Hand-over after the visit to a firm that rents warehouse robots to online retailers.

They want a low-profile lifting AGV: it drives under a goods rack, lifts it, carries it to a picking station and sets it down. Units go from site to site, get bumped by pallets and are run by people who don't own them. They would take 1,000 a year.

**The racks, floors and chargers stay as they are**
- Rack: 600 kg full, centre of mass up to 900 mm above the floor, 1,250 mm square outside.
- Underside 250 mm above the floor, 1,150 mm clear between the legs both ways. A flat area of 900 x 700 mm in the middle has a code label at its centre.
- Floor: code labels, joints with steps up to 3 mm, often wet from scrubbing.
- Charger: 48 V floating plug, 65 x 40 mm, axis 120 mm above the floor. Robots arrive up to 10 mm off.

**What it must do**
- Carry the rack with its feet at least 25 mm up. Lift within 4 s.
- Turn on the spot under a rack that keeps its heading, and turn a rack a quarter turn within 4 s.
- 2 m/s empty, 1.5 m/s laden; stop from 1.5 m/s within 2 m.
- Work eight hours on a charge.
- Weigh under 150 kg, the limit of their workshop hoists.
- Meet ISO 3691-4 among people on foot.
- If it dies in an aisle, one person must be able to roll it out.
- Battery and body covers change within 20 minutes each with hand keys, because returned units go out again the same day.

The maker builds warehouse machinery. Two fitters assemble by hand on an open stand, and the machine can't be turned over there.

## Design

**What the rack dictates**

A full rack and a robot of about 140 kg put 740 kg, or 7.3 kN, on the floor. The lift also raises some 34 kg of its own frame and turntable, so it works against 6.2 kN.

The underside at 250 mm and the 25 mm of foot clearance set the height. I take 220 mm lowered and a stroke of 60 mm, which ends at 280 mm. The stack closes: lift frame at 180, slewing ring 28, plate and rubber facing 12.

Turning between legs 1,150 mm apart limits the corners. A body of 946 x 653 mm with cut corners sweeps a circle of about 1,020 mm over its bumpers. The drive wheels stand on the body's cross axis and the turntable at its centre, so the body can turn while the rack stays still.

**Grip that grows with the load**

Braking 740 kg at 1.0 m/s² takes 740 N. With a friction of 0.55, the two drive wheels must press down with 1,345 N. Springs could do that, but the empty robot weighs only 1,375 N, and they would all but lift it off its casters.

So each drive wheel shares a rocker with a front caster. The pivot is 220 mm from the wheel and 120 mm from the caster's swivel. The pivots carry 330/550 of a centred load and the wheels 120/340 of that, or 21%. Trailing casters can take two points off; the wheels' and gearmotors' own mass adds some back. I count on 1.4 kN.

The rocker is ductile iron, alike on both faces, so one casting serves left and right. It swings 2.6° each way, 10 mm at the wheel, between rubber buffers.

The body tips forward about the pivots, 220 mm ahead of the middle and 100 mm up. For the rack alone, raised 30 mm, that is 9.81 × 220/830 = 2.6 m/s². The tyres slide first: at 0.8 × 1,400/740 = 1.5 m/s² on the static load, and at about 1.6 in braking, which shifts weight forward but also levers the wheels up on their rockers.

Each wheel has a 750 W servo with a 15:1 reducer: 2.4 × 15 × 0.92 = 33 N m, or 733 N for the pair. At 212 rpm the 180 mm wheels give 2 m/s.

**Raising 6 kN in a flat body**

A scissor lift with its pins 60 mm apart in height over 400 mm would need 6.2 × 400/60 = 41 kN. Four screws would fit, but they must be kept in step, and they need sensors to stop at the ends.

A crank of 30 mm radius ends the stroke by geometry. Raised, crank and rod lie in line, so the brake carries next to nothing. The torque peaks near 6.2 kN × 30 mm = 186 N m; the 150:1 gearmotor is rated at 260.

The rod pushes one of four bell cranks, keyed in pairs to two cross shafts that two tie rods couple. Four short links raise the frame. The rod's force is 6.2 × 60/62 = 6.0 kN halfway up and 6.2 × 52/43 = 7.5 kN at the top, where it meets the lever at a slant. A tie rod pushes back on the same pin, so I design shafts and arms for 7 kN with friction. The crank's hub runs in its own 3208 bearing in an iron bracket, so the reducer only turns it. The pivots are ground 20 mm pins in lined bushes: 7,500/(20 × 12) = 31 MPa.

Two ground posts guide the frame and take the turntable's reaction. They measure 24.85 mm in 25.02 mm bushes, to allow for the pitch error between two castings.

**Turning the rack about an open centre**

A central pivot bearing would stand where the upward camera has to look. A slewing ring with a 276 mm bore leaves that view free. Its 162 teeth and a 27-tooth pinion give 6:1 after a 20:1 reducer: 1.27 × 120 × 0.86 = 131 N m. At the peak of 350 N m the tooth force is 350/0.2025 = 1.7 kN, and the reducer's output takes 2.5 kN. Camera and motor ride on the frame, which doesn't turn, so no slip ring is needed.

The plate is 10 mm aluminium, 800 x 622 mm, laser-cut and milled, with a bonded rubber facing.

**One casting underneath**

The chassis ties pivots, lift and rear casters together. In welded steel a 5 mm floor alone would weigh about 18 kg; 7 mm of cast aluminium weighs half that. At 1,000 a year I choose a sand casting in A356-T6 with drafted ribs and milled pads. On the right, ribs lead the rod's push from the lift bracket back to the front shaft's block. The lift frame is cast in the same alloy.

**Skins for rental life**

Covers, skirts and wheel arches are moulded ABS, 3 to 4 mm thick. Both ends are alike below 70 mm, so one skirt tool serves both. Sheet guards close the wheel bays against water from the tyres, and cast collars ring the front caster wells.

**Power, stopping and leads**

The battery is 48 V, 24 Ah. It feeds two dual-axis drives through a 100 A fuse and a contactor. A scanner looks out of a slot round the front, and a safety edge spans each end. The release button frees the wheel brakes; a 24 V jack beside it feeds them on a dead robot.

The charging socket's mouth is 90 x 64 mm, so it catches the plug 12 mm off either way.

The harness crosses the wheel reducers in troughs and passes the battery on a rail. The turn motor's leads hang in rolling loops that follow the stroke.

**Building it upright**

Cross shafts and lift drive are built on the bench and set down on dowels, which hold them while the screws go in from below. Then come tie rods, rockers and wheels, lift frame, electrics, slewing ring, battery, skins and plate. For a new battery the rear cover (4 screws), the plate (6) and the battery's ears (4) come undone.

**Check against the brief**

What "must" change below isn't yet in the model that follows, and holds up its release.

- Height, 250 mm: met, 220.
- Feet 25 mm up: 30 before plate and facing give under the load; that they give less than 5 mm is to be measured with a full rack.
- Turning between the legs: met, about 1,020 mm in 1,150.
- Flat area: met with the plate turned lengthwise to it, 800 x 622 mm.
- Payload, 600 kg: missed by the casters on uneven floors; lift torque met, 186 of 260 N m. On a flat floor the casters carry about 150 kg each of their 250. A floor that takes the weight off one rear caster puts 740 × 220/550 = 296 kg on the other. With the rack 100 mm to one side it can also put the pivots' whole 740 − 296 = 444 kg on one rocker, and 444 × 220/340 = 287 kg on its front caster. So all four must be rated for more than 296 kg, off-centre loads included; whether such casters come 92 mm high is to be checked, and uneven floors are to be tested. The plate's overhang is to be tested with the rack bearing on its edges.
- Lift within 4 s: met, 1.5 s at 120°/s plus ramps.
- Quarter turn within 4 s: met. The rack's inertia is about 156 kg m², so 130 N m takes 2.7 s before friction.
- Speeds: met, 2 m/s empty; 1.5 m/s laden is within the same motor speed.
- Stopping within 2 m: met on dry floor, 1.1 m plus reaction. It needs a friction of about 0.35 to stay inside 2 m, so wet floors are to be tested.
- Steps of 3 mm: the rockers follow them. From a standstill, both laden front casters need about 1.2 kN, more than the tyres can grip even at a friction of 0.8. That start is missed, so the controller must have a robot stalled there back off and take a run, whose speed is to be tested.
- Wet floors and pallets: not shown. The wheel guards are slotted for the reducers, so the electrics are to be checked after a spray test, and the ABS skins are to be struck as a pallet would; what leaks or cracks must be sealed or thickened.
- Eight hours: missed. 1,150 Wh over 8 h is 144 W, and the controls and brakes take up to 103 W, which leaves 41 W to drive and lift. A busy shift will need topping up. So the battery must hold more, as a shift's measured draw demands, within the 10 kg left. Its bay is full, so it must get nickel-based lithium cells, which store up to twice as much per litre; whether that is enough and suits the charger's voltage is to be checked.
- Mass under 150 kg: not settled. The estimate is 140 kg with the harness, and the new casters, battery and scanners must share the 10 kg left; their masses are to be added up and the robot weighed.
- Charger: catching the plug met, 12 mm for 10; the contacts' layout is to be checked against the plug.
- Code labels: one camera looks up and one down, each from 70 to 80 mm away, but the upper one from only about 40 mm once the rack is lifted; their focus and field are to be checked against the labels.
- Rolling out by hand: missed. The release frees only the wheels, so a raised rack stays up, and its button, 89 mm above the floor, works only while it is held. Nobody can push from down there, so it must become a hold-to-run switch on the handle of a bar that hooks onto the chassis, to push or pull by. How the bar takes hold behind skirt and safety edge, and how its switch feeds the brakes, is to be worked out; the force it takes is to be tested.
- Battery and covers in 20 minutes: 14 screws, and 4 for each cover; to be timed. A new front cover also takes over four buttons and the jack, and a new rear cover one button; their panel nuts need a spanner, so spare covers are stocked with them fitted.
- ISO 3691-4: missed. No scanner looks back, and the edges are only 5 mm thick at the corners, so reversing is held to 70 mm/s. The rack overhangs the body by (1,250 − 946)/2 = 152 mm and strikes before the edge does: scanners must look back too, and see the rack's whole sweep. The front slot's ends hide both flanks, and battery and charging socket fill the rear, so both ends must be laid out anew around the scanners, and the robot then assessed.
- Yearly 1,000: the processes suit it, but two fitters would have to finish about four robots each working day; a first build is to be timed, and more fitters asked for if it takes longer.

Other weak spots stay open: the body stands on four points, so a twisted floor loads them unevenly, which the stronger casters must bear. The chassis has thick rib junctions beside the lift drive; the first casting should be cut open there, and the junctions must be thinned if they are porous.

A load set 100 mm forward tips at 9.81 × 120/830 = 1.4 m/s², perhaps before the tyres slide. The drives' ramps must therefore hold braking with a rack to 1.0 m/s². The wheel brakes must keep within that too, and their torque is to be worked out.

design.py (build123d, millimetres) builds the pieces and their assembly, and ends with product, the parts list, where each made piece names the folder of its shop programs. Its other words: bodies: what moves as one, the first standing still; joins: how the copies of a body hold; joints: a tree, each at 0 in the pose drawn; stops: copies that meet at the end of a range; loops: pins that close a linkage; couples: gears, screws, belts and cables; rolls: how it runs on the floor; cables: drawn only; order: each copy with the way it comes from, and how far; show: about six seconds of the product at work; along: threaded on before the wire is fixed; carries: the load of its use; yearly: how many are made in a year; spec: the ratings, loads, sizes and flows of such a product; drives: what moves each axis; tools: tool points with their payload. Part 1 of 4:

FILE: design.py
"""Low-profile lifting warehouse AGV for 600 kg racks: two drive wheels on rockers, a crank lift and a turntable."""

from functools import cache
from math import acos, atan2, cos, degrees, dist, pi, radians, sin, sqrt, tan

from build123d import *


# Body. The front is -x and the left side -y. Corners are those of the quarter at +x, +y.
HALF_WIDTH, HALF_LENGTH = 326.5, 473
SIDE_CORNER, END_CORNER = (355, 323), (445, 238)
CORNER_R, EDGE_R = 24, 8
CLEARANCE, WAIST_Z, DECK_Z = 20, 70, 198
WALL, COVER_GAP = 3.5, 10
MOULD_DRAFT, CAST_DRAFT, CAST_STOCK, CAST_FILLET = 0.6, 1.5, 2.5, 3
BEVEL_Z, BEVEL_ANGLE = 175, 56
BROW_X, BROW_TOP, BROW_FOOT = 424, 46, 112
DECK_OPENING_R, TURN_NOTCH_R = 215, 60
SLOT_Z, SLOT_END_X, SLOT_BACK_X = (123, 151), 326, 410
RECESS_Z, RECESS_EDGE_R = (73, 106), 2
BUTTON_Z, BUTTON_SEAT_D, BUTTON_HOLE = 89, 28, 22.3  # IEC 60947-5-1 mounting hole
STOP_ALONG, STOP_DEPTH, STOP_FLAT = 24, 14, 34
FRONT_STOP = (-466, -40, 172)
FASCIA_X, FASCIA_HALF, BUTTON_YS, JACK_Y, JACK_HOLE, JACK_L = 456, 116, (-94, -58, 58), 94, 8.2, 13
SOCKET_Z, SOCKET_THROAT, SOCKET_FUNNEL, SOCKET_WALL = 120, (68, 42), (11, 20), 3  # the funnel's flare a side and its depth
COVER_SCREW_X, COVER_SCREW_Z = (120, 262), 78
INSERT_X, INSERT_SIZE, INSERT_WINDOW = 430, (10, 150, 1), (4.5, (5, 70))
ARCH_R, ARCH_BORE_R, ARCH_TOP, ARCH_T, ARCH_PLAY = 108, 86, 188, 4, 0.4
ARCH_EAR_X, ARCH_EAR_T, ARCH_EAR_LAP, ARCH_PEG_Z = 130, 3, 3, 86
ARCH_PEG_DS, ARCH_PEG_L, ARCH_EAR_HOLE = (3, 3.4), 4, 4.8  # pegs at tip and root; ISO 273 coarse hole for M4
LENS_H, LENS_CORNER = 12, (338, 228)
SKIRT_TAB_T, SKIRT_SLOT_L, SKIRT_SCREWS = 3, 6, ((142, 304), (418, 240), (448, 95))
SAFETY_EDGE_Z, SAFETY_EDGE_T, SAFETY_EDGE_NOSE, EDGE_LEAD, EDGE_LEAD_D = (22, 58), 5, 14, (150, 54), 6  # thickness at the corners and mid-end

# Lift plate and centre panel
PLATE_TOP, PLATE_T, FACING_T = 220, 10, 2
PLATE_HALF_LENGTH, PLATE_SIDE_CORNER, PLATE_END_CORNER, PLATE_CORNER_R = 400, (300, 311), (381, 230), 20
PLATE_OPENING, PLATE_SCREW_R, PLATE_COUNTERBORE = 300, 185, (15, 4)
NAMEPLATE_X, NAMEPLATE_SIZE, NAMEPLATE_DEPTH = -338, (52, 96, 6), 3
PANEL_D, PANEL_T, PANEL_SCREW_R, PANEL_SCREW_PHASE = 326, 2, 144, 24
WELL_D, WELL_FLOOR_D, WELL_HOLE, WELL_DEPTH, WELL_LIP_R = 112, 98, 84, 18, 3

# Drive wheels
AXLE_Z, TYRE_Y, TYRE_W, TYRE_T = 90, 270, 47, 7
CAP_D, CAP_BOSS_D, CAP_BOSS_H, CAP_WALL, CAP_SCREW_R, CAP_PHASE, CAP_WELL_D = 166, 94, 5, 2.5, 55, 35, 9
CAP_CROWN, CAP_CROWN_H, CAP_SEAM = (65, 72), 3, (2, 0.8)
HUB_WEB, HUB_RIM_BORE, HUB_PILOT, HUB_BOLT_R = (26, 36), 146, 50, 40

# Rockers and casters
ROCKER_Y, PIVOT_X, PIVOT_Z, ROCKER_SWING = 220, -220, 100, 2.6
ROCKER_T, ROCKER_BEAM_T, ROCKER_WEB_T, ROCKER_RING_D, ROCKER_BOSS = 20, 16, 8, 130, (40, 46)
ROCKER_BEAM = ((-40, 46), (-40, 134), (-190, 134), (-310, 118), (-360, 101), (-360, 94), (-294, 94), (-272, 74), (-190, 74), (-125, 46))
ROCKER_POCKET, ROCKER_WINDOW = ((-76, 60), (-76, 120), (-130, 120), (-120, 60)), 26  # the front frame pins go in through the window
WHEEL_REDUCER_D, WHEEL_REDUCER_BOLT_R, WHEEL_REDUCER_BACK = 104, 58, 45
FRONT_CASTER_X, CASTER_X, REAR_CASTER_Y, CASTER_H, CASTER_WHEEL_D, CASTER_TRAIL = -340, 330, 190, 92, 75, 20
CASTER_PLATE, CASTER_BOLTS, CASTER_PAD_T = (80, 84, 6), (60, 64), 10
BUFFER_REACH, BUFFER_PILLAR_Z, BUFFER_D, BUFFER_H = (-40, 120), 66, 20, 8

# Lift linkage
STROKE, SHAFT_Z, SHAFT_XS, CRANK_X = 60, 90, (-100, 212), -245
CRANK_R, ROD_L, LEVER_L, ARM_L, LINK_L = 30, 156, 64, 60, 50
PIN_D, EYE_R, BUSH_D, COLLAR_D, COLLAR_T, END_PLAY = 20, 17, 23, 26, 2, 0.3
PIN_PRESS, PIN_PLAY, PIN_SEAT, PIN_GROOVE, PIN_TIP = 0.05, 0.03, 19, (19, 1.3), 2.4
ARM_Y, ARM_T, ARM_HUB_R, LINK_T, CRANK_T, CRANK_HUB_R, CRANK_BORE = 131, 20, 26, 12, 20, 26, 25
CRANK_BEARING, CRANK_JOURNAL, CRANK_SHOULDER_D, LIFT_SHAFT_L, LIFT_KEY_L = (40, 80, 30.2), 40.01, 48, 55, 45  # 3208 on a k5 hub
SHAFT_D, SHAFT_BODY_D, SHAFT_GROOVE, SHAFT_TIP, KEY_SIZE, KEY_SEAT_DEPTH = 30, 36, (28.6, 1.6), 3, (8, 7, 20), 4
BLOCK_Y, BLOCK_T, BLOCK_R, BLOCK_THREAD, BLOCK_BOLT_X, BLOCK_SHOULDER_D = 95, 20, 37, 16, 27, 55
BLOCK_COUNTERBORE = (17.5, 10.5)
BEARING_D, BEARING_W, BEARING_SEAT = 62, 16, 61.97  # 6206 in an N7 seat
BRACKET_Y, BRACKET_T, BRACKET_HALF, BRACKET_FOOT, BRACKET_BOLT_X, BRACKET_BOLT_BACK = 93, 37, 65, (24, 14, 39), 55, (-26, 27)
LIFT_REDUCER_D, LIFT_REDUCER_L, LIFT_PILOT, LIFT_BOLT_R, LIFT_COUNTERBORE = 115, 135, 80, 50, (14, 8.5)
POST_X, POST_Y, POST_D, POST_SPIGOT, POST_CAP = 85, 70, 24.85, (22, 40), (33, 5)  # ground under size, for the pitch error of two castings
GUIDE_Z, GUIDE_BUSH, GUIDE_BORE, GUIDE_BOSS_D, GUIDE_WELL_D = 92, (28, 40), 25.02, 44, 36  # ISO 3547 bush as pressed in
STOP_RING_T, STOP_SQUEEZE = 3, 0.3  # the crank's dead centres end the stroke; rubber rings take up what the linkage is off
JOURNAL_D, BUSH_BORE, ROCKER_PIN_GROOVE, PULL_THREAD = PIN_D - PIN_PLAY, PIN_D + 0.03, (18, 7), 10
BEARING_JOURNAL, ARM_SEAT_D = (30.01, 18), 29.98  # k5 under the 6206, g6 under the arm
BRACKET_THREAD, BRACKET_LIP, BRACKET_DOWEL_Y, LIFT_PILOT_L = 12, (72, 2.5), 102, 4
DOWEL_D, DOWEL_L, DOWEL_PROUD, DOWEL_SEAT = 10, 20, 8, 9.97  # ISO 8735, tight in the chassis
DIAMOND_D = 9.98  # over the lands, f7 in an H7 hole
FRAME_PIN_L, SET_SCREW_L = 60, 12
ROD_SHANK, TIE_SHANK = (-12, 12), (1, EYE_R)  # the tie rod is cut away below, over the wheel motor
POST_PRESS, POST_THREAD = 0.05, 14

# Lift frame and turntable
FRAME_Z, FRAME_R, FRAME_LIP_R, FRAME_WEB, FRAME_DEPTH = 180, 170, 131, (-16, -10), 30
LUG_X, LUG_W, LUG_T, LUG_FACE_H = 156, 30, 30, 38
RING_BORE, RACE_D, RING_H, RING_STEP, RING_BOLT_R, RING_GRIP = 276, 335, 22, 6, 153, 13
MODULE, RING_TEETH, PINION_TEETH, PINION_T, PINION_BORE, BACKLASH = 2.5, 162, 27, 18, 16, 0.15
RING_THREAD, PINION_KEY, PINION_HUB = 20, 5, (30, 12)
TURN_ANGLE, TURN_PAD_D, TURN_PAD_T, TURN_SEAT_D, TURN_PILOT, TURN_BOLT_R, TURN_DROP = 65, 76, 14, 64, 40, 26, 70
GUARD_HALF, GUARD_BACK, GUARD_H, GUARD_HOLE = 41, 31, 25, 34
SHROUD_R, SHROUD_H, SHROUD_WALL, SHROUD_SCREW_R, SHROUD_EAR_D, SHROUD_SLOT_L = (172, 210.5), 25.5, 2.5, 182, 14, 5.5
HOME_X, HOME_PAD_D, HOME_SEAT_D = 186, 30, 24
CAMERA_SEAT_Z, CAMERA_FLANGE_D, CAMERA_BODY_D, CAMERA_SCREW_R = -9, 124, 50, 55

# Servo motors: frame, diameter over the corners, shaft, and the lengths of stator, brake and encoder
MOTOR_750, MOTOR_400 = (80, 102, 19, 85, 33, 22), (60, 78, 14, 72, 28, 20)
OUTPUT_FLANGE_T, CARRIER_Z, LIFT_CARRIER_Z, SUN_L, CROWN_D, PINION_GROOVE = 13, 15, -60, 20, 46, 15.2
ENCODER_CLOCK, PLUG_L = 45, 20  # the wheel encoders' sockets look up and back, clear of the guide bosses
RUN = 0.1  # play of a shaft inside a bought unit

# Chassis
FLOOR_Z, PAD_Z, BRACKET_PAD_Z, BLOCK_PAD_Z, RIM_Z, PILLAR_Z, TOWER_Z = 27, 32, 40, 42, 52, 60, 104
RIM_INSET, RIB_T, PIVOT_RIB_T = 8, 7, 16
WHEEL_BAY, REDUCER_BAY = (101, 262), (70, 186)
CASTER_WELL_R, TOWER_TOP_R, CASTER_SEAT_D, FLOOR_WINDOW, SPLASH_COLLAR = 69, 62, 110, 58, (5, 49)
PIVOT_LUG_W, PIVOT_LUG_TOP, PIVOT_LUG_FOOT, PIVOT_SPAN, PIVOT_PLAY = 40, 120, 71, 76, 0.2
PIVOT_INNER_Y, PIVOT_INNER_FOOT, PIVOT_SCREW_Y, PIVOT_SCREW_Z = 185, 52, 252, 124
COVER_LUG_W, COVER_LUG_TOP, COVER_LUG_BACK, COVER_LUG_FACES = 14, 92, 307, (318.7, 320.3)
SOCKET_X, SOCKET_SCREW_Y, SOCKET_POST, SOCKET_FLANGE_T, SOCKET_DEPTH, CONTACT_PITCH = 436, 58, (11, 18), 3.5, 44, 20
CONTACT_D, CONTACT_L, PILOT_L, CONTACT_COLLAR, CONTACT_TAIL = 8, 19, 14, (12, 2), 13  # the pilot makes last and breaks first
CONTACT_FLATS, CONTACT_NUT_H, TERMINAL_T, TERMINAL_BARREL = 10, 3, 1, (7, 9, 19)

# Electrics: places, and cases as length, width, height and half the span of their screws
BATTERY_X, BATTERY_SIZE, BATTERY_CORNER, BATTERY_EARS = 326, (184, 208, 153), 32, ((296, 378), 117)
ISOLATOR_X, ISOLATOR_ZS, MANAGEMENT_PLUG, BATTERY_PLUG_L = 404, (152, 166), (320, 168), 12
CHARGE_PLUG_Y, CHARGE_LEAD_X, CHARGE_LEAD_ZS = 74, 429, (182, 171, 164)
SHEET_T, TRAY_SIZE, TRAY_TONGUE = 2, (116, 136), ((262, 310), (250, 296))
GROMMETS, GROMMET_SIZE = ((273, 284), (281, 266)), (16, 12, 7, 3)  # flange, neck, bore and lip
BOARD_PLACE, BOARD_SIZE, BOARD_HOLES, STANDOFF_H = (345, 197), (110, 130, 1.6), (100, 120), 12
BOARD_PLUGS = {
    "supply": (-32, -57), "coil": (-13, -57), "drives": (3, -57), "safety": (25, -57), "home": (-48, -42), "lowered": (-48, -28), "raised": (-48, -14),
    "release": (-48, 2), "front lights": (-48, 17), "controller": (-26, 57), "rear lights": (14, 57),
}
FENDER_H, FENDER_TOP_HALF, FENDER_OUT, FENDER_FOOT, FENDER_SLOT = (120, 154), 45, (304, 316), (18, 268), (112, 100)
FENDER_BOLT_X, FENDER_BOLT_YS, RIVET_X, RIVET_Z, RIVET_HOLE = 114, (276, 294), 30, 179, 4.2
BRIDGE_XS, BRIDGE_W, BRIDGE_Z, BRIDGE_H, BRIDGE_TIES = (-190, 42), 50, 168, 18, (-178, -110, -45, 20)
RAIL_Z, RAIL_BOLT, RAIL_HALF = 129, (180, 38), ((206, 30), (172, 30), (172, 46), (206, 46), (206, 80), (250, 124), (272, 124), (272, 114), (231, 73))
RAIL_TIES = ((211, 16), (211, 70), (251, 118))
EAR_T, SOCKET_RISE, STUD_X, STUD_D = 3, 8, 14, 12
DRIVE_SOCKETS, CONTROLLER_SOCKETS, SAFETY_SOCKETS = range(-54, 55, 18), range(-90, 91, 20), range(-36, 37, 18)
DRIVE_CASE, DRIVE_PLACES, CHOPPER_Z = (130, 46, 100, 73), ((168, -212), (204, -270)), 40
CONTROLLER_CASE, CONTROLLER_PLACE = (200, 46, 80, 108), (-348, 0)
SAFETY_CASE, SAFETY_PLACE = (90, 30, 84, 53), (-232, -287)
RADIO_CASE, RADIO_PLACE = (100, 30, 70, 58), (-232, 287)
SPEAKER_CASE, SPEAKER_PLACE = (56, 30, 56, 36), (-148, -250)
CONTACTOR_CASE, FUSE_CASE, FUSE_SPREAD, CHARGE_FUSE_PLACE = (52, 44, 44, 34), (44, 26, 44, 30), 42, (424, 172)  # all lie open once the rear cover is off
RESISTOR_CASE, RESISTOR_PLACE = (64, 40, 26, 40), (164, -70)
SCANNER_X, SCANNER_CASE, SCANNER_HEAD = 420, (60, 60, 57, 38), (54, 31)
FLOOR_CAMERA_CASE, FLOOR_CAMERA_FLANGE = (60, 56, 55, 38), (95, 63)
CAMERA_LIGHT_D, CAMERA_TOP, BUTTON_BODY_L, LED_STRIP = 92, 12, 30, (90, 2, 8)
LIMIT_X, LIMIT_SPREAD, LIMIT_BRACKET, LIMIT_SCREWS, SENSOR_L = 122, 38, (36, 32, 110), (22, 10), 40

# Metric threads: pitch, tap drill and clearance hole; heads as diameter, height and key
PITCH = {3: 0.5, 4: 0.7, 5: 0.8, 6: 1, 8: 1.25, 10: 1.5, 12: 1, 22: 1}
TAP_DRILL = {4: 3.3, 5: 4.2, 6: 5, 8: 6.8, 10: 8.5, 12: 11}
PASS = {3: 3.4, 4: 4.5, 5: 5.5, 6: 6.6, 8: 9, 10: 11, 12: 12.5}
CAP_HEADS = {3: (5.5, 3, 2.5), 4: (7, 4, 3), 5: (8.5, 5, 4), 6: (10, 6, 5), 8: (13, 8, 6), 10: (16, 10, 8)}
BUTTON_HEADS = {4: (7.6, 2.2, 2.5), 5: (9.5, 2.75, 3), 8: (14, 4.4, 5)}
SUNK_HEADS = {5: (11.2, 3.1, 3), 8: (17.92, 4.96, 5)}

SIDES = (-1, 1)
UP, DOWN, LEFT, RIGHT, FRONT, REAR = (0, 0, 1), (0, 0, -1), (0, -1, 0), (0, 1, 0), (-1, 0, 0), (1, 0, 0)
ON_BASE = (Align.CENTER, Align.CENTER, Align.MIN)
CUT = Mode.SUBTRACT


# Plane geometry
def slope(angle):
    return tan(radians(angle))


def polar(r, angle, centre=(0, 0)):
    return (centre[0] + r * cos(radians(angle)), centre[1] + r * sin(radians(angle)))


def heading(a, b):
    return degrees(atan2(b[1] - a[1], b[0] - a[0]))


def knee(a, first, b, second):
    """Where two links from a and b meet, left of the line from a to b."""
    span = dist(a, b)
    return polar(first, heading(a, b) + degrees(acos((first**2 + span**2 - second**2) / (2 * first * span))), a)


def bolt_circle(r, count, phase=0, centre=(0, 0)):
    return [polar(r, phase + 360 * k / count, centre) for k in range(count)]


def bolt_square(size, centre=(0, 0)):
    return [(centre[0] + i * size[0] / 2, centre[1] + j * size[1] / 2) for i in SIDES for j in SIDES]


def ear_holes(case, centre, angle=0):
    return bolt_circle(case[3], 2, angle, centre)


# Sizes that follow from the others
END_R = (END_CORNER[1] ** 2 + (HALF_LENGTH - END_CORNER[0]) ** 2) / (2 * (HALF_LENGTH - END_CORNER[0]))
FACET_ANGLE = heading(SIDE_CORNER, END_CORNER)
DECK = Plane((0, 0, DECK_Z), x_dir=(1, 0, -slope(MOULD_DRAFT)), z_dir=(slope(MOULD_DRAFT), 0, 1))  # the deck falls toward the nose
STOP_FACET = Plane((*polar(STOP_ALONG, -FACET_ANGLE, (SIDE_CORNER[0], -SIDE_CORNER[1])), BUTTON_Z), x_dir=polar(1, -FACET_ANGLE), z_dir=polar(1, -FACET_ANGLE - 90))
STOP_SEAT = STOP_FACET.offset(-STOP_DEPTH)
ARCH_GAP_R, RING_SPIGOT = ARCH_R + ARCH_PLAY, RING_BORE - 0.2
SOCKET_W, SOCKET_H = (side + 2 * (SOCKET_FUNNEL[0] + 2 * SOCKET_WALL) for side in SOCKET_THROAT)
PIVOT_OUTER_Y = PIVOT_INNER_Y + PIVOT_SPAN
FENDER_X, FENDER_Y = WHEEL_BAY[0] + SHEET_T, WHEEL_BAY[1]
CRANK_SEAT_DEPTH = BRACKET_T - BRACKET_LIP[1]
SKIRT_PARTING = RIM_Z + SKIRT_TAB_T
SKIRT_DATUM = (SKIRT_SCREWS[0][0], 0)  # all slots point here, so a large or small skirt stays centred and keeps its seams at the arches
PLATE_Z = PLATE_TOP - FACING_T - PLATE_T
REDUCER_Y = ROCKER_Y + ROCKER_T / 2
HUB_SEAT = TYRE_Y + HUB_WEB[0] - REDUCER_Y
LINK_Y = ARM_Y - COLLAR_T - LINK_T
LUG_Y = LINK_Y - COLLAR_T
ARM_FACE = ARM_Y + ARM_T
CRANK_SHOULDER = ARM_FACE - BRACKET_Y - CRANK_SEAT_DEPTH
CRANK_L = CRANK_SHOULDER + CRANK_BEARING[2]
ROD_Y = ARM_FACE + COLLAR_T
TIE_Y = ROD_Y + LINK_T + END_PLAY
TIE_L = SHAFT_XS[1] - SHAFT_XS[0]
SHAFT_HALF = ARM_FACE + SHAFT_GROOVE[1] + SHAFT_TIP
LINK_JOURNAL, LEVER_JOURNAL = LINK_T + END_PLAY, 2 * (LINK_T + END_PLAY)
POST_Z = GUIDE_Z - STOP_RING_T
POST_FLOOR = POST_Z - POST_SPIGOT[1] - 3
POST_L = GUIDE_BUSH[1] + STROKE + 2 * STOP_RING_T
POSTS = [(POST_X, s * POST_Y) for s in SIDES]
LIMIT_Y = ARM_Y + ARM_T / 2

# The linkage lowered, as (x, z): half a turn of the crank brings it to top dead centre.
CRANK_CENTRE, FRONT_SHAFT = (CRANK_X, SHAFT_Z), (SHAFT_XS[0], SHAFT_Z)
CRANK_ANGLE = heading(CRANK_CENTRE, knee(CRANK_CENTRE, CRANK_R + ROD_L, FRONT_SHAFT, LEVER_L)) + 180
CRANK_PIN = polar(CRANK_R, CRANK_ANGLE, CRANK_CENTRE)
ARM_ANGLE = heading(FRONT_SHAFT, knee(CRANK_PIN, ROD_L, FRONT_SHAFT, LEVER_L)) + 45
LEVER_PINS = [polar(LEVER_L, ARM_ANGLE - 45, (x, SHAFT_Z)) for x in SHAFT_XS]
ARM_PINS = [polar(ARM_L, ARM_ANGLE + 45, (x, SHAFT_Z)) for x in SHAFT_XS]
LUG_PIN_Z = ARM_PINS[0][1] + sqrt(LINK_L**2 - (LUG_X + ARM_PINS[0][0]) ** 2)
LUG_PINS = [(s * LUG_X, LUG_PIN_Z) for s in SIDES]
LUG_END = round(LUG_PIN_Z) - EYE_R - FRAME_Z
LUGS = [(x, s * (LUG_Y - LUG_T / 2)) for x, _ in LUG_PINS for s in SIDES]
LUG_THREAD = (round(LUG_PIN_Z) + 24 - FRAME_Z, round(LUG_PIN_Z) + 7 - FRAME_Z)
ARM_EYES = [polar(ARM_L, 45), polar(LEVER_L, -45)]

TURN_RATIO = RING_TEETH / PINION_TEETH
TURN_CENTRE = polar(MODULE * (RING_TEETH + PINION_TEETH) / 2, TURN_ANGLE)
PINION_PHASE = TURN_ANGLE * (1 + TURN_RATIO) + 180 + 180 / PINION_TEETH

# Hole patterns
PLATE_SCREWS = bolt_circle(PLATE_SCREW_R, 6, 30)
PANEL_SCREWS = bolt_circle(PANEL_SCREW_R, 12, PANEL_SCREW_PHASE)
RING_BOLTS = bolt_circle(RING_BOLT_R, 12, PANEL_SCREW_PHASE - 15)
CAMERA_SCREWS = bolt_circle(CAMERA_SCREW_R, 3, 30)
TURN_BOLTS = bolt_circle(TURN_BOLT_R, 4, 45, TURN_CENTRE)
SHROUD_SCREWS = bolt_circle(SHROUD_SCREW_R, 4, TURN_ANGLE + 45)
LIFT_BOLTS = bolt_circle(LIFT_BOLT_R, 4, 45)
HUB_BOLTS, CAP_SCREWS = bolt_circle(HUB_BOLT_R, 6, 30), bolt_circle(CAP_SCREW_R, 6)
REDUCER_BOLTS = bolt_circle(WHEEL_REDUCER_BOLT_R, 6, 30)
FRONT_CASTERS = [(FRONT_CASTER_X, s * ROCKER_Y) for s in SIDES]
REAR_CASTERS = [(CASTER_X, s * REAR_CASTER_Y) for s in SIDES]
CASTERS = FRONT_CASTERS + REAR_CASTERS
BUFFERS = [(PIVOT_X + reach, s * ROCKER_Y, z) for s in SIDES for reach, z in zip(BUFFER_REACH, (BUFFER_PILLAR_Z, PAD_Z))]
BLOCKS = [(x, s * (BLOCK_Y + BLOCK_T / 2)) for x in SHAFT_XS for s in SIDES]
BLOCK_BOLTS = [(x + e * BLOCK_BOLT_X, y) for x, y in BLOCKS for e in SIDES]
BRACKET_BOLTS = [(CRANK_X + e * BRACKET_BOLT_X, BRACKET_Y - back) for e in SIDES for back in BRACKET_BOLT_BACK]
BRACKET_FOOT_XS = [CRANK_X + e * (BRACKET_HALF - BRACKET_FOOT[0] / 2) for e in SIDES]
SKIRT_BOLTS = [(e * x, s * y) for e in SIDES for s in SIDES for x, y in SKIRT_SCREWS]
FUSE_PLACE, CONTACTOR_PLACE, FUSE_BLOCK_PLACE = ((CASTER_X, k * FUSE_SPREAD - REAR_CASTER_Y) for k in (1, 0, -1))
TOWER_BOLTS = ear_holes(FUSE_CASE, FUSE_PLACE) + ear_holes(CONTACTOR_CASE, CONTACTOR_PLACE) + ear_holes(FUSE_CASE, FUSE_BLOCK_PLACE)
TRAY_BOLTS = ear_holes(CONTACTOR_CASE, REAR_CASTERS[1])
BRACKET_DOWELS = [(CRANK_X + e * BRACKET_BOLT_X, BRACKET_DOWEL_Y) for e in SIDES]
PIVOT_SET_SCREWS = [(PIVOT_X, s * PIVOT_SCREW_Y) for s in SIDES]
LIMIT_BOLTS = [(LIMIT_X - LIMIT_SCREWS[0], LIMIT_Y + s * LIMIT_SCREWS[1]) for s in SIDES]
FENDER_BOLTS = [(e * FENDER_BOLT_X, s * y) for s in SIDES for e in SIDES for y in FENDER_BOLT_YS]
RAIL_BOLTS = [(RAIL_BOLT[0], s * RAIL_BOLT[1]) for s in SIDES]
BATTERY_BOLTS = [(x, s * BATTERY_EARS[1]) for x in BATTERY_EARS[0] for s in SIDES]
DRAINS = [(x, s * y) for x, y in ((-410, 100), (20, 135), (225, 160), (412, 118)) for s in SIDES]
FRAME_TIE_HOLES = [(x, s * y) for x, y in ((-60, 80), (116, 32)) for s in SIDES]
BOARD_BOLTS = bolt_square(BOARD_HOLES, BOARD_PLACE)
CASE_BOLTS = [
    *(p for centre in DRIVE_PLACES for p in ear_holes(DRIVE_CASE, centre)),
    *ear_holes(CONTROLLER_CASE, CONTROLLER_PLACE, 90),
    *ear_holes(RADIO_CASE, RADIO_PLACE),
    *ear_holes(SPEAKER_CASE, SPEAKER_PLACE),
    *ear_holes(SAFETY_CASE, SAFETY_PLACE),
    *ear_holes(RESISTOR_CASE, RESISTOR_PLACE),
]
PILLAR_BOLTS = ear_holes(FLOOR_CAMERA_CASE, (0, 0)) + ear_holes(SCANNER_CASE, (-SCANNER_X, 0), 90) + ear_holes(FUSE_CASE, CHARGE_FUSE_PLACE, 90) + BATTERY_BOLTS
COVER_LUGS = [(e * x, s, face) for e in SIDES for s in SIDES for x, face in zip(COVER_SCREW_X, COVER_LUG_FACES)]

# Machined pads of the chassis: from, to, width, height
CHASSIS_PADS = [
    *((p, p, 14, PAD_Z) for p in CASE_BOLTS + FENDER_BOLTS),
    *((p, p, 14, PILLAR_Z) for p in PILLAR_BOLTS),
    *((p, p, 14, RIM_Z) for p in SKIRT_BOLTS),
    *(((x, y), (x, y), BUFFER_D + 2, z) for x, y, z in BUFFERS),
    *((p, p, GUIDE_BOSS_D - 4, POST_Z) for p in POSTS),
    *((*bolt_circle(BLOCK_R - 13, 2, 180, p), 26, BLOCK_PAD_Z) for p in BLOCKS),
    *((*((x, BRACKET_Y - back) for back in BRACKET_BOLT_BACK), BRACKET_FOOT[0], BRACKET_PAD_Z) for x in BRACKET_FOOT_XS),
    *((p, p, 14, PIVOT_SCREW_Z) for p in PIVOT_SET_SCREWS),
    *((p, p, 14, RAIL_Z) for p in RAIL_BOLTS),
    (*LIMIT_BOLTS, 18, PAD_Z),
]
PAD_RUNOUT = 6

# Ribs on the +y half of the chassis: from, to, height, width at the top. The deep ones carry the rack out to the rocker pivots.
CHASSIS_RIBS = [
    ((-54, 0), (-54, 175), 97, 8.5),
    ((-55, 172), (-86, 192), 90, 7),
    ((-205, 192), (-84, 192), 95, 8),
    ((-171, 0), (-171, 104), 68, 8),
    ((-171, 101), (-144, 101), 64, 6),
    ((-171, 78), (-54, 78), 66, 6),
    ((-171, 38), (226, 38), 66, 8),
    ((-54, 38), (180, 38), 90, 6),
    ((PIVOT_X, 196), (PIVOT_X, 246), 68, PIVOT_RIB_T),
    ((PIVOT_X + BUFFER_REACH[0], ROCKER_Y), (PIVOT_X - 4, ROCKER_Y), 56, PIVOT_RIB_T),  # feeds the buffer pillar from the pivot lugs
    ((-160, 110), (-160, 180), 39, 30),
    ((-140, 102), (-66, 102), 40.5, 34),
    ((-100, 112), (-100, 200), 41, 14),
    ((63, 0), (63, 180), 50, 6),
    ((POST_X, 38), (POST_X, 102), 64, 5),
    ((63, 178), (260, 178), 48, 5),
    ((-54, 102), (182, 102), 35, 8),
    ((-60, 166), (62, 166), 35, 14),
    ((224, 0), (224, 98), 41, 12),
    ((240, 107), (278, 138), 41, 24),
    ((430, 0), (430, 92), 48, 5),
    ((-380, 0), (-380, 134), 50, 6),
    ((-452, 134), (-316, 134), 48, 5),
    ((CASTER_X, 262), (CASTER_X, 311), 48, 5),
    ((FLOOR_CAMERA_CASE[3], 0), (FLOOR_CAMERA_CASE[3], 38), PILLAR_Z - 1.5, 5),  # closes the floor camera's shaft
    ((-47, 0), (-47, 2), PILLAR_Z - 1.5, 10),
]
# Ribs round the lift drive: on the right they lead the connecting rod's 7 kN back to the front shaft, on the left they reach the pivot
LIFT_RIBS = [
    ((-198, 148), (-198, 184), 51, 26),
    ((-300, 146), (-194, 146), 56, 19),
    ((-204, 159), (-54, 159), 70, 8),
    ((-200, 150), (-165, 150), 37, 25),
    ((-319, 20), (-319, 148), 55, 7),
    ((-164, 50), (-164, 170), 38, 26),
    *(((x, 62), (x, 134), BRACKET_PAD_Z - 1.5, 38) for x in BRACKET_FOOT_XS),  # plinths join the lift bracket's pads to the ribs at full depth
    ((-171, -40), (-183, -104), 67, 8),
    ((-183, -102), (-183, -191), 69, 8.5),
]


# Features that many pieces share; each works on the part being built.
def rod(d, z0, z1, at=((0, 0),), mode=Mode.ADD):
    with Locations(*[(x, y, z0) for x, y in at]):
        Cylinder(d / 2, z1 - z0, align=ON_BASE, mode=mode)


def bore(d, z0, z1, at=((0, 0),)):
    rod(d, z0, z1, at, CUT)


def cone(d0, d1, z0, z1, at=((0, 0),), mode=Mode.ADD):
    with Locations(*[(x, y, z0) for x, y in at]):
        Cone(d0 / 2, d1 / 2, z1 - z0, align=ON_BASE, mode=mode)


def lead_in(d, z, way, at=((0, 0),), size=0.5):
    """A chamfer at the mouth of a bore that opens up (way 1) or down (way -1)."""
    if way > 0:
        cone(d, d + 2 * size, z - size, z, at, CUT)
    else:
        cone(d + 2 * size, d, z, z + size, at, CUT)


def block(xs, ys, zs, mode=Mode.ADD):
    with Locations((sum(xs) / 2, sum(ys) / 2, sum(zs) / 2)):
        Box(abs(xs[1] - xs[0]), abs(ys[1] - ys[0]), abs(zs[1] - zs[0]), mode=mode)


def about(centre, width):
    return (centre - width / 2, centre + width / 2)


def prism(sketch, z0, z1, draft=0.0):
    """The sketch drawn from z0 to z1, narrowing by the draft."""
    face = (Pos(0, 0, z0) * sketch).face()
    return extrude(face if face.normal_at().Z * (z1 - z0) > 0 else -face, abs(z1 - z0), taper=draft, mode=Mode.PRIVATE)


def raised(sketch, z0, z1, draft=0.0, mode=Mode.ADD):
    add(prism(sketch, z0, z1, draft), mode=mode)


def outline(points, radius=0):
    with BuildSketch(mode=Mode.PRIVATE) as shape:
        with BuildLine():
            Polyline(*points, close=True)
        make_face()
        if radius:
            fillet(shape.vertices(), radius)
    return shape.sketch


def rounded(xs, ys, radius):
    return outline([(xs[0], ys[0]), (xs[1], ys[0]), (xs[1], ys[1]), (xs[0], ys[1])], radius)


def capsule(a, b, width):
    with BuildSketch(mode=Mode.PRIVATE) as shape:
        with Locations(((a[0] + b[0]) / 2, (a[1] + b[1]) / 2)):
            if a == b:
                Circle(width / 2)
            else:
                SlotCenterToCenter(dist(a, b), width, rotation=heading(a, b))
    return shape.sketch


def cast_boss(a, b, width, z0, z1):
    """A drafted boss or pad that has that width at its free end, z1."""
    return prism(capsule(a, b, width + 2 * abs(z1 - z0) * slope(CAST_DRAFT)), z0, z1, CAST_DRAFT)


def cast_lug(xs, ys, z0, z1):
    grow = abs(z1 - z0) * slope(CAST_DRAFT)
    return prism(rounded((min(xs) - grow, max(xs) + grow), (min(ys) - grow, max(ys) + grow), grow + 2), z0, z1, CAST_DRAFT)


def turned(profile):
    """A solid of revolution about z from (radius, z) corners."""
    revolve((Plane.XZ * outline(profile)).face(), Axis.Z)


def facing(point, way, x_dir=None):
    """A place whose z points that way."""
    return Location(Plane(point, x_dir=x_dir or ((0, 1, 0) if way[0] else (1, 0, 0)), z_dir=way))


def outward(s, point, y):
    """On side s, at (x, z) and y from the middle, with z pointing out."""
    return facing((point[0], s * y, point[1]), (0, s, 0))


def upright(s, point, y, thickness, angle=0):
    """A flat piece standing on side s between y and y + thickness, turned by angle about (x, z)."""
    return facing((point[0], s * y + thickness * (s > 0), point[1]), (0, -1, 0)) * Rot(0, 0, angle)


# Covers, skirts and trim
@cache
def plan(inset=0.0):
    """The body's outline seen from above, set in by inset."""
    (a, b), (c, d) = SIDE_CORNER, END_CORNER
    with BuildSketch(mode=Mode.PRIVATE) as shape:
        with BuildLine():
            for s in SIDES:
                Polyline((-c, s * d), (-a, s * b), (0, s * HALF_WIDTH), (a, s * b), (c, s * d))
                ThreePointArc((s * c, d), (s * HALF_LENGTH, 0), (s * c, -d))
        make_face()
        if inset:
            offset(amount=-inset, kind=Kind.INTERSECTION)
        fillet([v for v in shape.vertices() if abs(v.X) > 1], CORNER_R - inset)
    return shape.sketch


def side_y(x):
    return HALF_WIDTH - (HALF_WIDTH - SIDE_CORNER[1]) * abs(x) / SIDE_CORNER[0]


@cache
def cover_form(inset):
    """The solid form of a cover at +x, with bevelled corners and a brow; it is drawn from its mould along x."""
    bevel_z, run = BEVEL_Z - EDGE_R / sin(radians(BEVEL_ANGLE)), slope(BEVEL_ANGLE)
    with BuildPart(mode=Mode.PRIVATE) as core:
        raised(plan(EDGE_R), RIM_Z, PLATE_TOP)
        split(bisect_by=Plane.YZ.offset(1))
        split(bisect_by=DECK.offset(-EDGE_R), keep=Keep.BOTTOM)
    with BuildPart(mode=Mode.PRIVATE) as brow:
        foot_z = BEVEL_Z - EDGE_R
        extrude(Plane.YZ.offset(BROW_X) * outline([(-BROW_FOOT, foot_z), (BROW_FOOT, foot_z), (BROW_TOP, DECK_Z), (-BROW_TOP, DECK_Z)]), 60, dir=(1, 0, 0))
        add(Pos(-0.2, 0, -0.2) * core.part, mode=Mode.INTERSECT)
        offset(amount=EDGE_R - inset)
    with BuildPart(mode=Mode.PRIVATE) as form:
        add(core.part)
        with Locations((HALF_LENGTH - END_R, 0, 0)):
            Cone(END_R + bevel_z * run, END_R - (PLATE_TOP - bevel_z) * run, PLATE_TOP, rotation=(0, 0, 180), align=ON_BASE, mode=Mode.INTERSECT)
        for s in SIDES:
            split(bisect_by=Plane((SIDE_CORNER[0], s * SIDE_CORNER[1], bevel_z), z_dir=(*polar(1, s * (FACET_ANGLE + 90)), run)), keep=Keep.BOTTOM)
        offset(amount=EDGE_R - inset)
        add(brow.part)
    return form.part


def recess(points, heights, grow):
    """A pocket that opens toward +x, with draft on floor and roof; grown by a wall it is the bulge inside the cover."""
    low, high, rise = heights[0] - grow, heights[1] + grow, 100 * slope(MOULD_DRAFT)
    back = min(x for x, _ in points) - 10
    with BuildSketch(mode=Mode.PRIVATE) as shape:
        add(outline(points))
        if grow:
            offset(amount=grow, kind=Kind.INTERSECTION)
    with BuildPart(mode=Mode.PRIVATE) as pocket:
        raised(shape.sketch, low - 5, high + 5)
        wedge = outline([(back, low + rise), (back + 200, low - rise), (back + 200, high + rise), (back, high - rise)])
        extrude(Plane.XZ * wedge, HALF_LENGTH, both=True, mode=Mode.INTERSECT)
    return pocket.part


def front_recesses(grow):
    past = HALF_LENGTH + 10
    slot = [(SLOT_BACK_X, SCANNER_CASE[3]), (SLOT_END_X - 3, HALF_WIDTH + 7), (past, HALF_WIDTH + 7)]
    fascia = [(FASCIA_X, FASCIA_HALF), (past, FASCIA_HALF + 14)]
    r = BUTTON_SEAT_D / 2 + grow
    stop_well = Solid.make_cone(r, r + 0.5, 20, Plane((-FRONT_STOP[0] - grow, -FRONT_STOP[1], FRONT_STOP[2]), z_dir=REAR))
    return [*(recess(half + [(x, -y) for x, y in half[::-1]], heights, grow) for half, heights in ((slot, SLOT_Z), (fascia, RECESS_Z))), stop_well]


def rear_recesses(grow):
    half = STOP_FLAT / 2
    corners = [(-half, -STOP_DEPTH), (half, -STOP_DEPTH), (half + 22, 5), (-half - 4, 5)]
    return [recess([tuple(STOP_FACET.from_local_coords((u, 0, w)))[:2] for u, w in corners], RECESS_Z, grow)]


@cache
def cover_solid(recesses):
    with BuildPart(mode=Mode.PRIVATE) as solid:
        add(cover_form(0))
        block((COVER_GAP / 2, 2 * HALF_LENGTH), about(0, 2 * HALF_LENGTH), (WAIST_Z, PLATE_TOP), Mode.INTERSECT)
        first, *others = recesses(0)
        add(first, mode=CUT)
        fillet(solid.edges(Select.NEW), RECESS_EDGE_R)
        for pocket in others:
            add(pocket, mode=CUT)
    return solid.part


def cover_shell(recesses):
    with BuildPart(mode=Mode.PRIVATE) as room:
        add(cover_form(WALL))
        add(recesses(WALL), mode=CUT)
    with BuildPart(mode=Mode.PRIVATE) as shell:
        add(cover_solid(recesses))
        add(room.part, mode=CUT)
        with BuildSketch(Plane.XZ):
            with Locations((0, AXLE_Z)):
                Circle(ARCH_GAP_R)
                Rectangle(2 * ARCH_GAP_R, AXLE_Z, align=(Align.CENTER, Align.MAX))
            Rectangle(4 * ARCH_R, 2 * (ARCH_TOP + ARCH_PLAY), mode=Mode.INTERSECT)
        extrude(amount=HALF_LENGTH, both=True, mode=CUT)
        bore(2 * DECK_OPENING_R, ARCH_TOP, PLATE_TOP)
    return shell.part


def front_moulding():
    with BuildPart(mode=Mode.PRIVATE) as cover:
        add(cover_shell(front_recesses))
        raised(capsule((SCANNER_X - 30, 0), (SCANNER_X, 0), SCANNER_HEAD[0] + 6), SLOT_Z[0] - 2 * WALL, SLOT_Z[1] - 2, mode=CUT)
        with Locations(Plane.YZ):
            bore(BUTTON_HOLE, FASCIA_X - 2 * WALL, FASCIA_X + 1, [(-y, BUTTON_Z) for y in BUTTON_YS])
            bore(JACK_HOLE, FASCIA_X - 2 * WALL, FASCIA_X + 1, [(-JACK_Y, BUTTON_Z)])
            bore(BUTTON_HOLE, FASCIA_X, HALF_LENGTH, [(-FRONT_STOP[1], FRONT_STOP[2])])
    return cover.part


def rear_moulding():
    with BuildPart(mode=Mode.PRIVATE) as cover:
        add(cover_shell(rear_recesses))
        x, y = (middle + TURN_NOTCH_R for middle in TURN_CENTRE)
        raised(outline([(-TURN_NOTCH_R, 0), (x, 0), (x, y), (-TURN_NOTCH_R, y + 4)], TURN_NOTCH_R), ARCH_TOP, PLATE_TOP, mode=CUT)
        extrude(Plane.YZ.offset(HALF_LENGTH) * rounded(about(0, SOCKET_W + 2), about(SOCKET_Z, SOCKET_H + 2), 7), 3 * WALL, both=True, mode=CUT)
    return cover.part


def cover_screw_holes():
    with Locations(Plane.XZ):
        bore(PASS[4], -HALF_LENGTH, HALF_LENGTH, [(x, COVER_SCREW_Z) for x in COVER_SCREW_X])


def make_front_cover():
    with BuildPart() as cover:
        add(front_moulding())
        cover_screw_holes()
    return cover.part


def make_rear_cover():
    with BuildPart() as cover:
        add(rear_moulding())
        cover_screw_holes()
        with Locations(STOP_SEAT):
            bore(BUTTON_HOLE, -2 * WALL, 1)
    return cover.part


def wall_form(parting, low, high, inset=0.0, way=1, mode=Mode.ADD):
    loft([Pos(0, 0, z) * plan(inset + way * abs(z - parting) * slope(MOULD_DRAFT)).face() for z in (low, parting, high)], ruled=True, mode=mode)


def wall_band(parting, low, high):
    """The body's wall between two heights, drafted both ways from the parting."""
    with BuildPart(mode=Mode.PRIVATE) as band:
        wall_form(parting, low, high)
        wall_form(parting, low, high, WALL, -1, CUT)
    return band.part


def skirt_moulding():
    with BuildPart(mode=Mode.PRIVATE) as skirt:
        add(wall_band(SKIRT_PARTING, CLEARANCE, WAIST_Z))
        split(bisect_by=Plane.YZ.offset(COVER_GAP))
        with Locations(Plane.XZ):
            bore(2 * ARCH_GAP_R, -HALF_LENGTH, HALF_LENGTH, [(0, AXLE_Z)])
        for s in SIDES:
            notch = rounded((LENS_CORNER[0] - 0.3, HALF_LENGTH), (s * (LENS_CORNER[1] - 0.3), s * HALF_LENGTH), 0)
            raised(notch, WAIST_Z + 1, WAIST_Z - LENS_H, MOULD_DRAFT, CUT)
        with BuildSketch(Plane.XY.offset(RIM_Z)):
            for s in SIDES:
                for (x, y), out in zip(SKIRT_SCREWS, (90, FACET_ANGLE + 90, 0)):
                    add(capsule((x, s * y), polar(30, s * out, (x, s * y)), 16))
            add(plan(WALL / 2), mode=Mode.INTERSECT)
            for screw in (p for p in SKIRT_BOLTS if p[0] > 0):
                with Locations(screw):
                    SlotOverall(SKIRT_SLOT_L, PASS[4], rotation=heading(SKIRT_DATUM, screw), mode=CUT)
        extrude(amount=SKIRT_TAB_T, dir=UP)
    return skirt.part

def make_skirt():
    with BuildPart() as skirt:
        add(skirt_moulding())
        with Locations(Plane.YZ):
            bore(EDGE_LEAD_D, SOCKET_X, HALF_LENGTH, [EDGE_LEAD])
    return skirt.part


def make_light_lens():
    with BuildPart() as lens:
        add(wall_band(0, -LENS_H / 2, LENS_H / 2))
        extrude(rounded((LENS_CORNER[0], HALF_LENGTH), (LENS_CORNER[1], HALF_LENGTH), 0), LENS_H, both=True, taper=MOULD_DRAFT, mode=Mode.INTERSECT)
    return lens.part


def make_wheel_arch():
    """About the axle, with z out from the face that meets the chassis."""
    with BuildPart() as arch:
        cone(2 * ARCH_R, 2 * ARCH_R - 0.4, ARCH_EAR_T, ARCH_EAR_T + ARCH_T)
        cone(2 * ARCH_BORE_R, 2 * ARCH_BORE_R + 2, ARCH_EAR_T, ARCH_EAR_T + ARCH_T, mode=CUT)
        raised(rounded(about(0, 3 * ARCH_R), (CLEARANCE - AXLE_Z, ARCH_TOP - AXLE_Z), 0), ARCH_EAR_T, 2 * ARCH_T, 1, Mode.INTERSECT)
        raised(rounded(about(0, 2 * ARCH_EAR_X), (WAIST_Z + 1 - AXLE_Z, COVER_LUG_TOP - AXLE_Z), 3), 0, ARCH_EAR_T)
        bore(2 * (ARCH_R - ARCH_EAR_LAP), 0, ARCH_EAR_T)
        cone(*ARCH_PEG_DS, -ARCH_PEG_L, 0, [(e * COVER_SCREW_X[0], ARCH_PEG_Z - AXLE_Z) for e in SIDES])
        bore(ARCH_EAR_HOLE, 0, ARCH_EAR_T, [(e * COVER_SCREW_X[0], COVER_SCREW_Z - AXLE_Z) for e in SIDES])
    return arch.part


def make_shoulder_insert():
    with BuildPart() as insert:
        raised(rounded(about(0, INSERT_SIZE[0]), about(0, INSERT_SIZE[1]), 1.5), 0, INSERT_SIZE[2])
        for s in SIDES:
            raised(rounded(about(0, INSERT_WINDOW[0]), [s * y for y in INSERT_WINDOW[1]], 1.5), 0, INSERT_SIZE[2], mode=CUT)
    return insert.part


def plate_outline():
    (a, b), (c, d) = PLATE_SIDE_CORNER, PLATE_END_CORNER
    with BuildSketch(mode=Mode.PRIVATE) as shape:
        with BuildLine():
            for s in SIDES:
                Polyline((-c, s * d), (-a, s * b), (a, s * b), (c, s * d))
                ThreePointArc((s * c, d), (s * PLATE_HALF_LENGTH, 0), (s * c, -d))
        make_face()
        fillet(shape.vertices(), PLATE_CORNER_R)
        Circle(PLATE_OPENING / 2, mode=CUT)
    return shape.sketch


def nameplate_outline():
    return rounded(about(NAMEPLATE_X, NAMEPLATE_SIZE[0]), about(0, NAMEPLATE_SIZE[1]), NAMEPLATE_SIZE[2])


def make_lift_plate():
    with BuildPart() as plate:
        raised(plate_outline(), 0, PLATE_T)
        raised(nameplate_outline(), PLATE_T - NAMEPLATE_DEPTH, PLATE_T, mode=CUT)
        bore(PASS[8], 0, PLATE_T, PLATE_SCREWS)
        bore(PLATE_COUNTERBORE[0], PLATE_T - PLATE_COUNTERBORE[1], PLATE_T, PLATE_SCREWS)
    return plate.part


def make_plate_facing():
    with BuildPart() as facing_sheet:
        raised(plate_outline(), 0, FACING_T)
        raised(nameplate_outline(), 0, FACING_T, mode=CUT)
        bore(PLATE_COUNTERBORE[0], 0, FACING_T, PLATE_SCREWS)
    return facing_sheet.part


def make_centre_panel():
    shift = PANEL_T * slope(heading((WELL_FLOOR_D / 2, 0), (WELL_D / 2, WELL_DEPTH)) / 2)
    upper = [(WELL_HOLE / 2, 0), (WELL_FLOOR_D / 2, 0), (WELL_D / 2, WELL_DEPTH), (PANEL_D / 2, WELL_DEPTH)]
    lower = [(r + shift * (0 < k < 3), z - PANEL_T) for k, (r, z) in enumerate(upper)]
    with BuildPart() as panel:
        with BuildSketch(Plane.XZ) as section:
            add(outline(lower + upper[::-1]))
            for corner, radius in ((upper[1], WELL_LIP_R + PANEL_T), (upper[2], WELL_LIP_R + PANEL_T), (lower[1], WELL_LIP_R + 2 * PANEL_T), (lower[2], WELL_LIP_R)):
                fillet(section.vertices().sort_by_distance((*corner, 0))[0], radius)
        revolve(axis=Axis.Z)
        bore(PASS[4], 0, WELL_DEPTH, PANEL_SCREWS)
    return panel.part


# Drive wheels, with z out from the tyre's inner edge
def hub_casting():
    outside, middle = 2 * (AXLE_Z - TYRE_T + CAST_STOCK), sum(HUB_WEB) / 2
    with BuildPart(mode=Mode.PRIVATE) as casting:
        cone(outside, outside + 2, -CAST_STOCK, middle)
        cone(outside + 2, outside, middle, TYRE_W + CAST_STOCK)
        inside = HUB_RIM_BORE - 2 * CAST_STOCK
        cone(inside, inside - 2, -CAST_STOCK, HUB_WEB[0] - CAST_STOCK, mode=CUT)
        cone(inside - 2, inside, HUB_WEB[1] + CAST_STOCK, TYRE_W + CAST_STOCK, mode=CUT)
        fillet([e for e in casting.edges().filter_by(GeomType.CIRCLE) if abs(2 * e.radius - inside + 2) < 0.01], 3)
        pilot = HUB_PILOT - 2 * CAST_STOCK
        cone(pilot, pilot - 1, HUB_WEB[0] - CAST_STOCK, middle, mode=CUT)
        cone(pilot - 1, pilot, middle, HUB_WEB[1] + CAST_STOCK, mode=CUT)
    return casting.part


def make_wheel_hub():
    with BuildPart() as hub:
        rod(2 * (AXLE_Z - TYRE_T), 0, TYRE_W)
        bore(HUB_RIM_BORE, 0, HUB_WEB[0])
        bore(HUB_RIM_BORE, HUB_WEB[1], TYRE_W)
        fillet([e for e in hub.edges().filter_by(GeomType.CIRCLE) if 1 < e.center().Z < TYRE_W - 1], 0.8)
        bore(HUB_PILOT, 0, TYRE_W)
        lead_in(HUB_PILOT, HUB_WEB[0], -1, size=1)
        bore(PASS[8], *HUB_WEB, HUB_BOLTS)
        bore(4, *HUB_WEB, CAP_SCREWS)
    return hub.part


def make_tyre():
    seat = AXLE_Z - TYRE_T
    with BuildPart() as tyre:
        turned([(seat, 0), (AXLE_Z - 3, 0), (AXLE_Z - 0.3, 3), (AXLE_Z, TYRE_W / 2), (AXLE_Z - 0.3, TYRE_W - 3), (AXLE_Z - 3, TYRE_W), (seat, TYRE_W)])
    return tyre.part


CAP_Z = TYRE_W - HUB_WEB[1] + 0.5


def make_hub_cap():
    """With z out from the hub's web, on which its six screw wells stand. A seam parts the centre disc from the crowned ring round it."""
    face, boss, (inner, outer) = CAP_Z + CAP_WALL, CAP_BOSS_D / 2, CAP_CROWN
    crown, (seam, depth) = face + CAP_CROWN_H, CAP_SEAM
    inside = [(0, CAP_Z + CAP_BOSS_H), (boss - CAP_WALL - 1, CAP_Z + CAP_BOSS_H), (boss - CAP_WALL, crown - CAP_WALL), (inner, crown - CAP_WALL), (outer, CAP_Z), (CAP_D / 2, CAP_Z)]
    outside = [(CAP_D / 2 - 0.1, face), (outer, face), (inner, crown), (boss + seam, crown), (boss + seam - 0.5, crown - depth), (boss, crown - depth),
               (boss - 1, face + CAP_BOSS_H), (0, face + CAP_BOSS_H)]
    with BuildPart() as cap:
        with BuildSketch(Plane.XZ) as section:
            add(outline(inside + outside))
            for corner, radius in ((outside[0], 1.5), (outside[1], 8), (outside[2], 8), (outside[-2], 1.5)):
                fillet(section.vertices().sort_by_distance((*corner, 0))[0], radius)
        revolve(axis=Axis.Z)
        cone(CAP_WELL_D + 3.2, CAP_WELL_D + 3.8, 0, crown - CAP_WALL, CAP_SCREWS)
        cone(CAP_WELL_D - 0.6, CAP_WELL_D, CAP_WALL, crown, CAP_SCREWS, CUT)
        bore(PASS[4], 0, CAP_WALL, CAP_SCREWS)
    return cap.part


# Chassis and rockers
PIVOT_GAP = ROCKER_BOSS[1] + 2 * PIVOT_PLAY
SOCKET_POST_TOP, SOCKET_SEAT_FOOT = SOCKET_Z + 12, SOCKET_Z - SOCKET_H / 2 - 4


@cache
def chassis_casting():
    # The fillets that a foundry puts at the feet of ribs and bosses are left out
    root, lean = FLOOR_Z - 1, (RIM_Z - 1 - CLEARANCE) * slope(CAST_DRAFT)
    collar = 2 * (CASTER_WELL_R + SPLASH_COLLAR[0])
    ribs = [((x0, s * (y0 or -y1)), (x1, s * y1), *size) for (x0, y0), (x1, y1), *size in CHASSIS_RIBS for s in SIDES if y0 or s > 0] + LIFT_RIBS
    lug_faces = [(s * (ROCKER_Y + e * (PIVOT_GAP / 2 - 2)), s * (y + 2 * e)) for s in SIDES for e, y in zip(SIDES, (PIVOT_INNER_Y, PIVOT_OUTER_Y))]
    with BuildPart(mode=Mode.PRIVATE) as casting:
        loft([Pos(0, 0, CLEARANCE) * plan(RIM_INSET).face(), Pos(0, 0, RIM_Z - 1) * plan(RIM_INSET + lean).face()], ruled=True)
        loft([Pos(0, 0, FLOOR_Z) * plan(RIM_INSET + RIB_T + lean).face(), Pos(0, 0, RIM_Z) * plan(RIM_INSET + RIB_T).face()], ruled=True, mode=CUT)
        for half, y in (WHEEL_BAY, REDUCER_BAY):
            add([prism(rounded(about(0, 2 * half), (s * y, s * HALF_LENGTH), 8), RIM_Z, CLEARANCE - 1, CAST_DRAFT) for s in SIDES], mode=CUT)
        cone(2 * (CASTER_WELL_R + RIB_T), 2 * TOWER_TOP_R, root, TOWER_Z + CAST_STOCK, REAR_CASTERS)
        raised(rounded(about(0, FLOOR_WINDOW), about(0, FLOOR_WINDOW), 6), FLOOR_Z, CLEARANCE, CAST_DRAFT, CUT)
        cone(collar + 1.2, collar, root, SPLASH_COLLAR[1], FRONT_CASTERS)
        ties = [((-x, s * y), (12 - x, s * (y - 3)), SPLASH_COLLAR[1] - 1, 12) for x, y in SKIRT_SCREWS[1:2] for s in SIDES]  # skirt bosses to collars
        for a, b, top, width in ribs + ties:
            add(cast_boss(a, b, width, root - 1, top))
        add([
            *(cast_boss(a, b, width, root, z + CAST_STOCK) for a, b, width, z in CHASSIS_PADS),
            *(cast_lug(about(PIVOT_X, PIVOT_LUG_W), faces, root, PIVOT_LUG_TOP) for faces in lug_faces),
            *(cast_lug((SOCKET_X - SOCKET_POST[0], SOCKET_X + 2), about(s * SOCKET_SCREW_Y, SOCKET_POST[1]), root, SOCKET_POST_TOP) for s in SIDES),
            *(cast_lug(about(x, COVER_LUG_W), (s * COVER_LUG_BACK, s * (face + 2)), CLEARANCE, COVER_LUG_TOP) for x, s, face in COVER_LUGS),
        ])
        cone(2 * CASTER_WELL_R - 2, 2 * CASTER_WELL_R, CLEARANCE, RIM_Z, FRONT_CASTERS, CUT)
        cone(2 * CASTER_WELL_R, CASTER_SEAT_D + 4, CLEARANCE, CASTER_H - CAST_STOCK, REAR_CASTERS, CUT)
    return casting.part


# Threads in the chassis from above: size, places, top and bottom
CHASSIS_THREADS = [
    (4, SKIRT_BOLTS, RIM_Z, RIM_Z - 12),
    (5, CASE_BOLTS + LIMIT_BOLTS + FENDER_BOLTS, PAD_Z, CLEARANCE),
    (5, PILLAR_BOLTS, PILLAR_Z, PILLAR_Z - 12),
    (5, RAIL_BOLTS, RAIL_Z, RAIL_Z - 12),
    (5, TOWER_BOLTS + TRAY_BOLTS, TOWER_Z, CASTER_H),
    (6, PIVOT_SET_SCREWS, PIVOT_SCREW_Z, PIVOT_Z + 7),
    *((6, [p[:2] for p in BUFFERS if p[2] == z], z, z - 12) for z in (BUFFER_PILLAR_Z, PAD_Z)),
    (8, [p for centre in REAR_CASTERS for p in bolt_square(CASTER_BOLTS, centre)], TOWER_Z, CASTER_H),
]
# Holes of the chassis that are drilled in a jig: mouth, way in, diameter, depth and kind
CHASSIS_JIG_HOLES = [
    *(((PIVOT_X, s * PIVOT_OUTER_Y, PIVOT_Z), (0, -s, 0), PIN_D, PIVOT_SPAN + 4, "reamed") for s in SIDES),
    *(((*p, BRACKET_PAD_Z), DOWN, DOWEL_SEAT, BRACKET_PAD_Z - CLEARANCE, "reamed") for p in BRACKET_DOWELS),
    *(((*p, BLOCK_PAD_Z), DOWN, DOWEL_SEAT, DOWEL_L - DOWEL_PROUD + 0.5, "reamed blind") for p in BLOCKS),
    *(((SOCKET_X, s * SOCKET_SCREW_Y, SOCKET_Z), (-1, 0, 0), 5, SOCKET_POST[0] + 1, "tapped") for s in SIDES),
    *(((x, s * face, COVER_SCREW_Z), (0, -s, 0), 4, face - COVER_LUG_BACK + 1, "tapped") for x, s, face in COVER_LUGS),
    *(((x, s * face, ARCH_PEG_Z), (0, -s, 0), 4, face - COVER_LUG_BACK + 1, "plain") for x, s, face in COVER_LUGS[::2]),
]


def cheek(middle, way, length, low, high):
    """An upright milled face that looks that way: its line, with the metal on the right, and its heights."""
    return polar(length / 2, way + 90, middle), polar(length / 2, way - 90, middle), low, high


def cheek_room(a, b):
    return outline([a, b, *(polar(PAD_RUNOUT, heading(a, b) + 90, p) for p in (b, a))])


CHASSIS_CHEEKS = [
    *(
        cheek((PIVOT_X, s * y), s * way, PIVOT_LUG_W + 4, PIVOT_INNER_FOOT if y == PIVOT_INNER_Y else PIVOT_LUG_FOOT, PIVOT_LUG_TOP)
        for s in SIDES for y, way in ((PIVOT_INNER_Y, -90), (ROCKER_Y - PIVOT_GAP / 2, 90), (ROCKER_Y + PIVOT_GAP / 2, -90), (PIVOT_OUTER_Y, 90))
    ),
    *(cheek((SOCKET_X, s * SOCKET_SCREW_Y), 0, 2 * SOCKET_POST[1], SOCKET_SEAT_FOOT, SOCKET_POST_TOP) for s in SIDES),
    *(cheek((x, s * face), s * 90, COVER_LUG_W + 8, CLEARANCE, COVER_LUG_TOP) for x, s, face in COVER_LUGS),
]
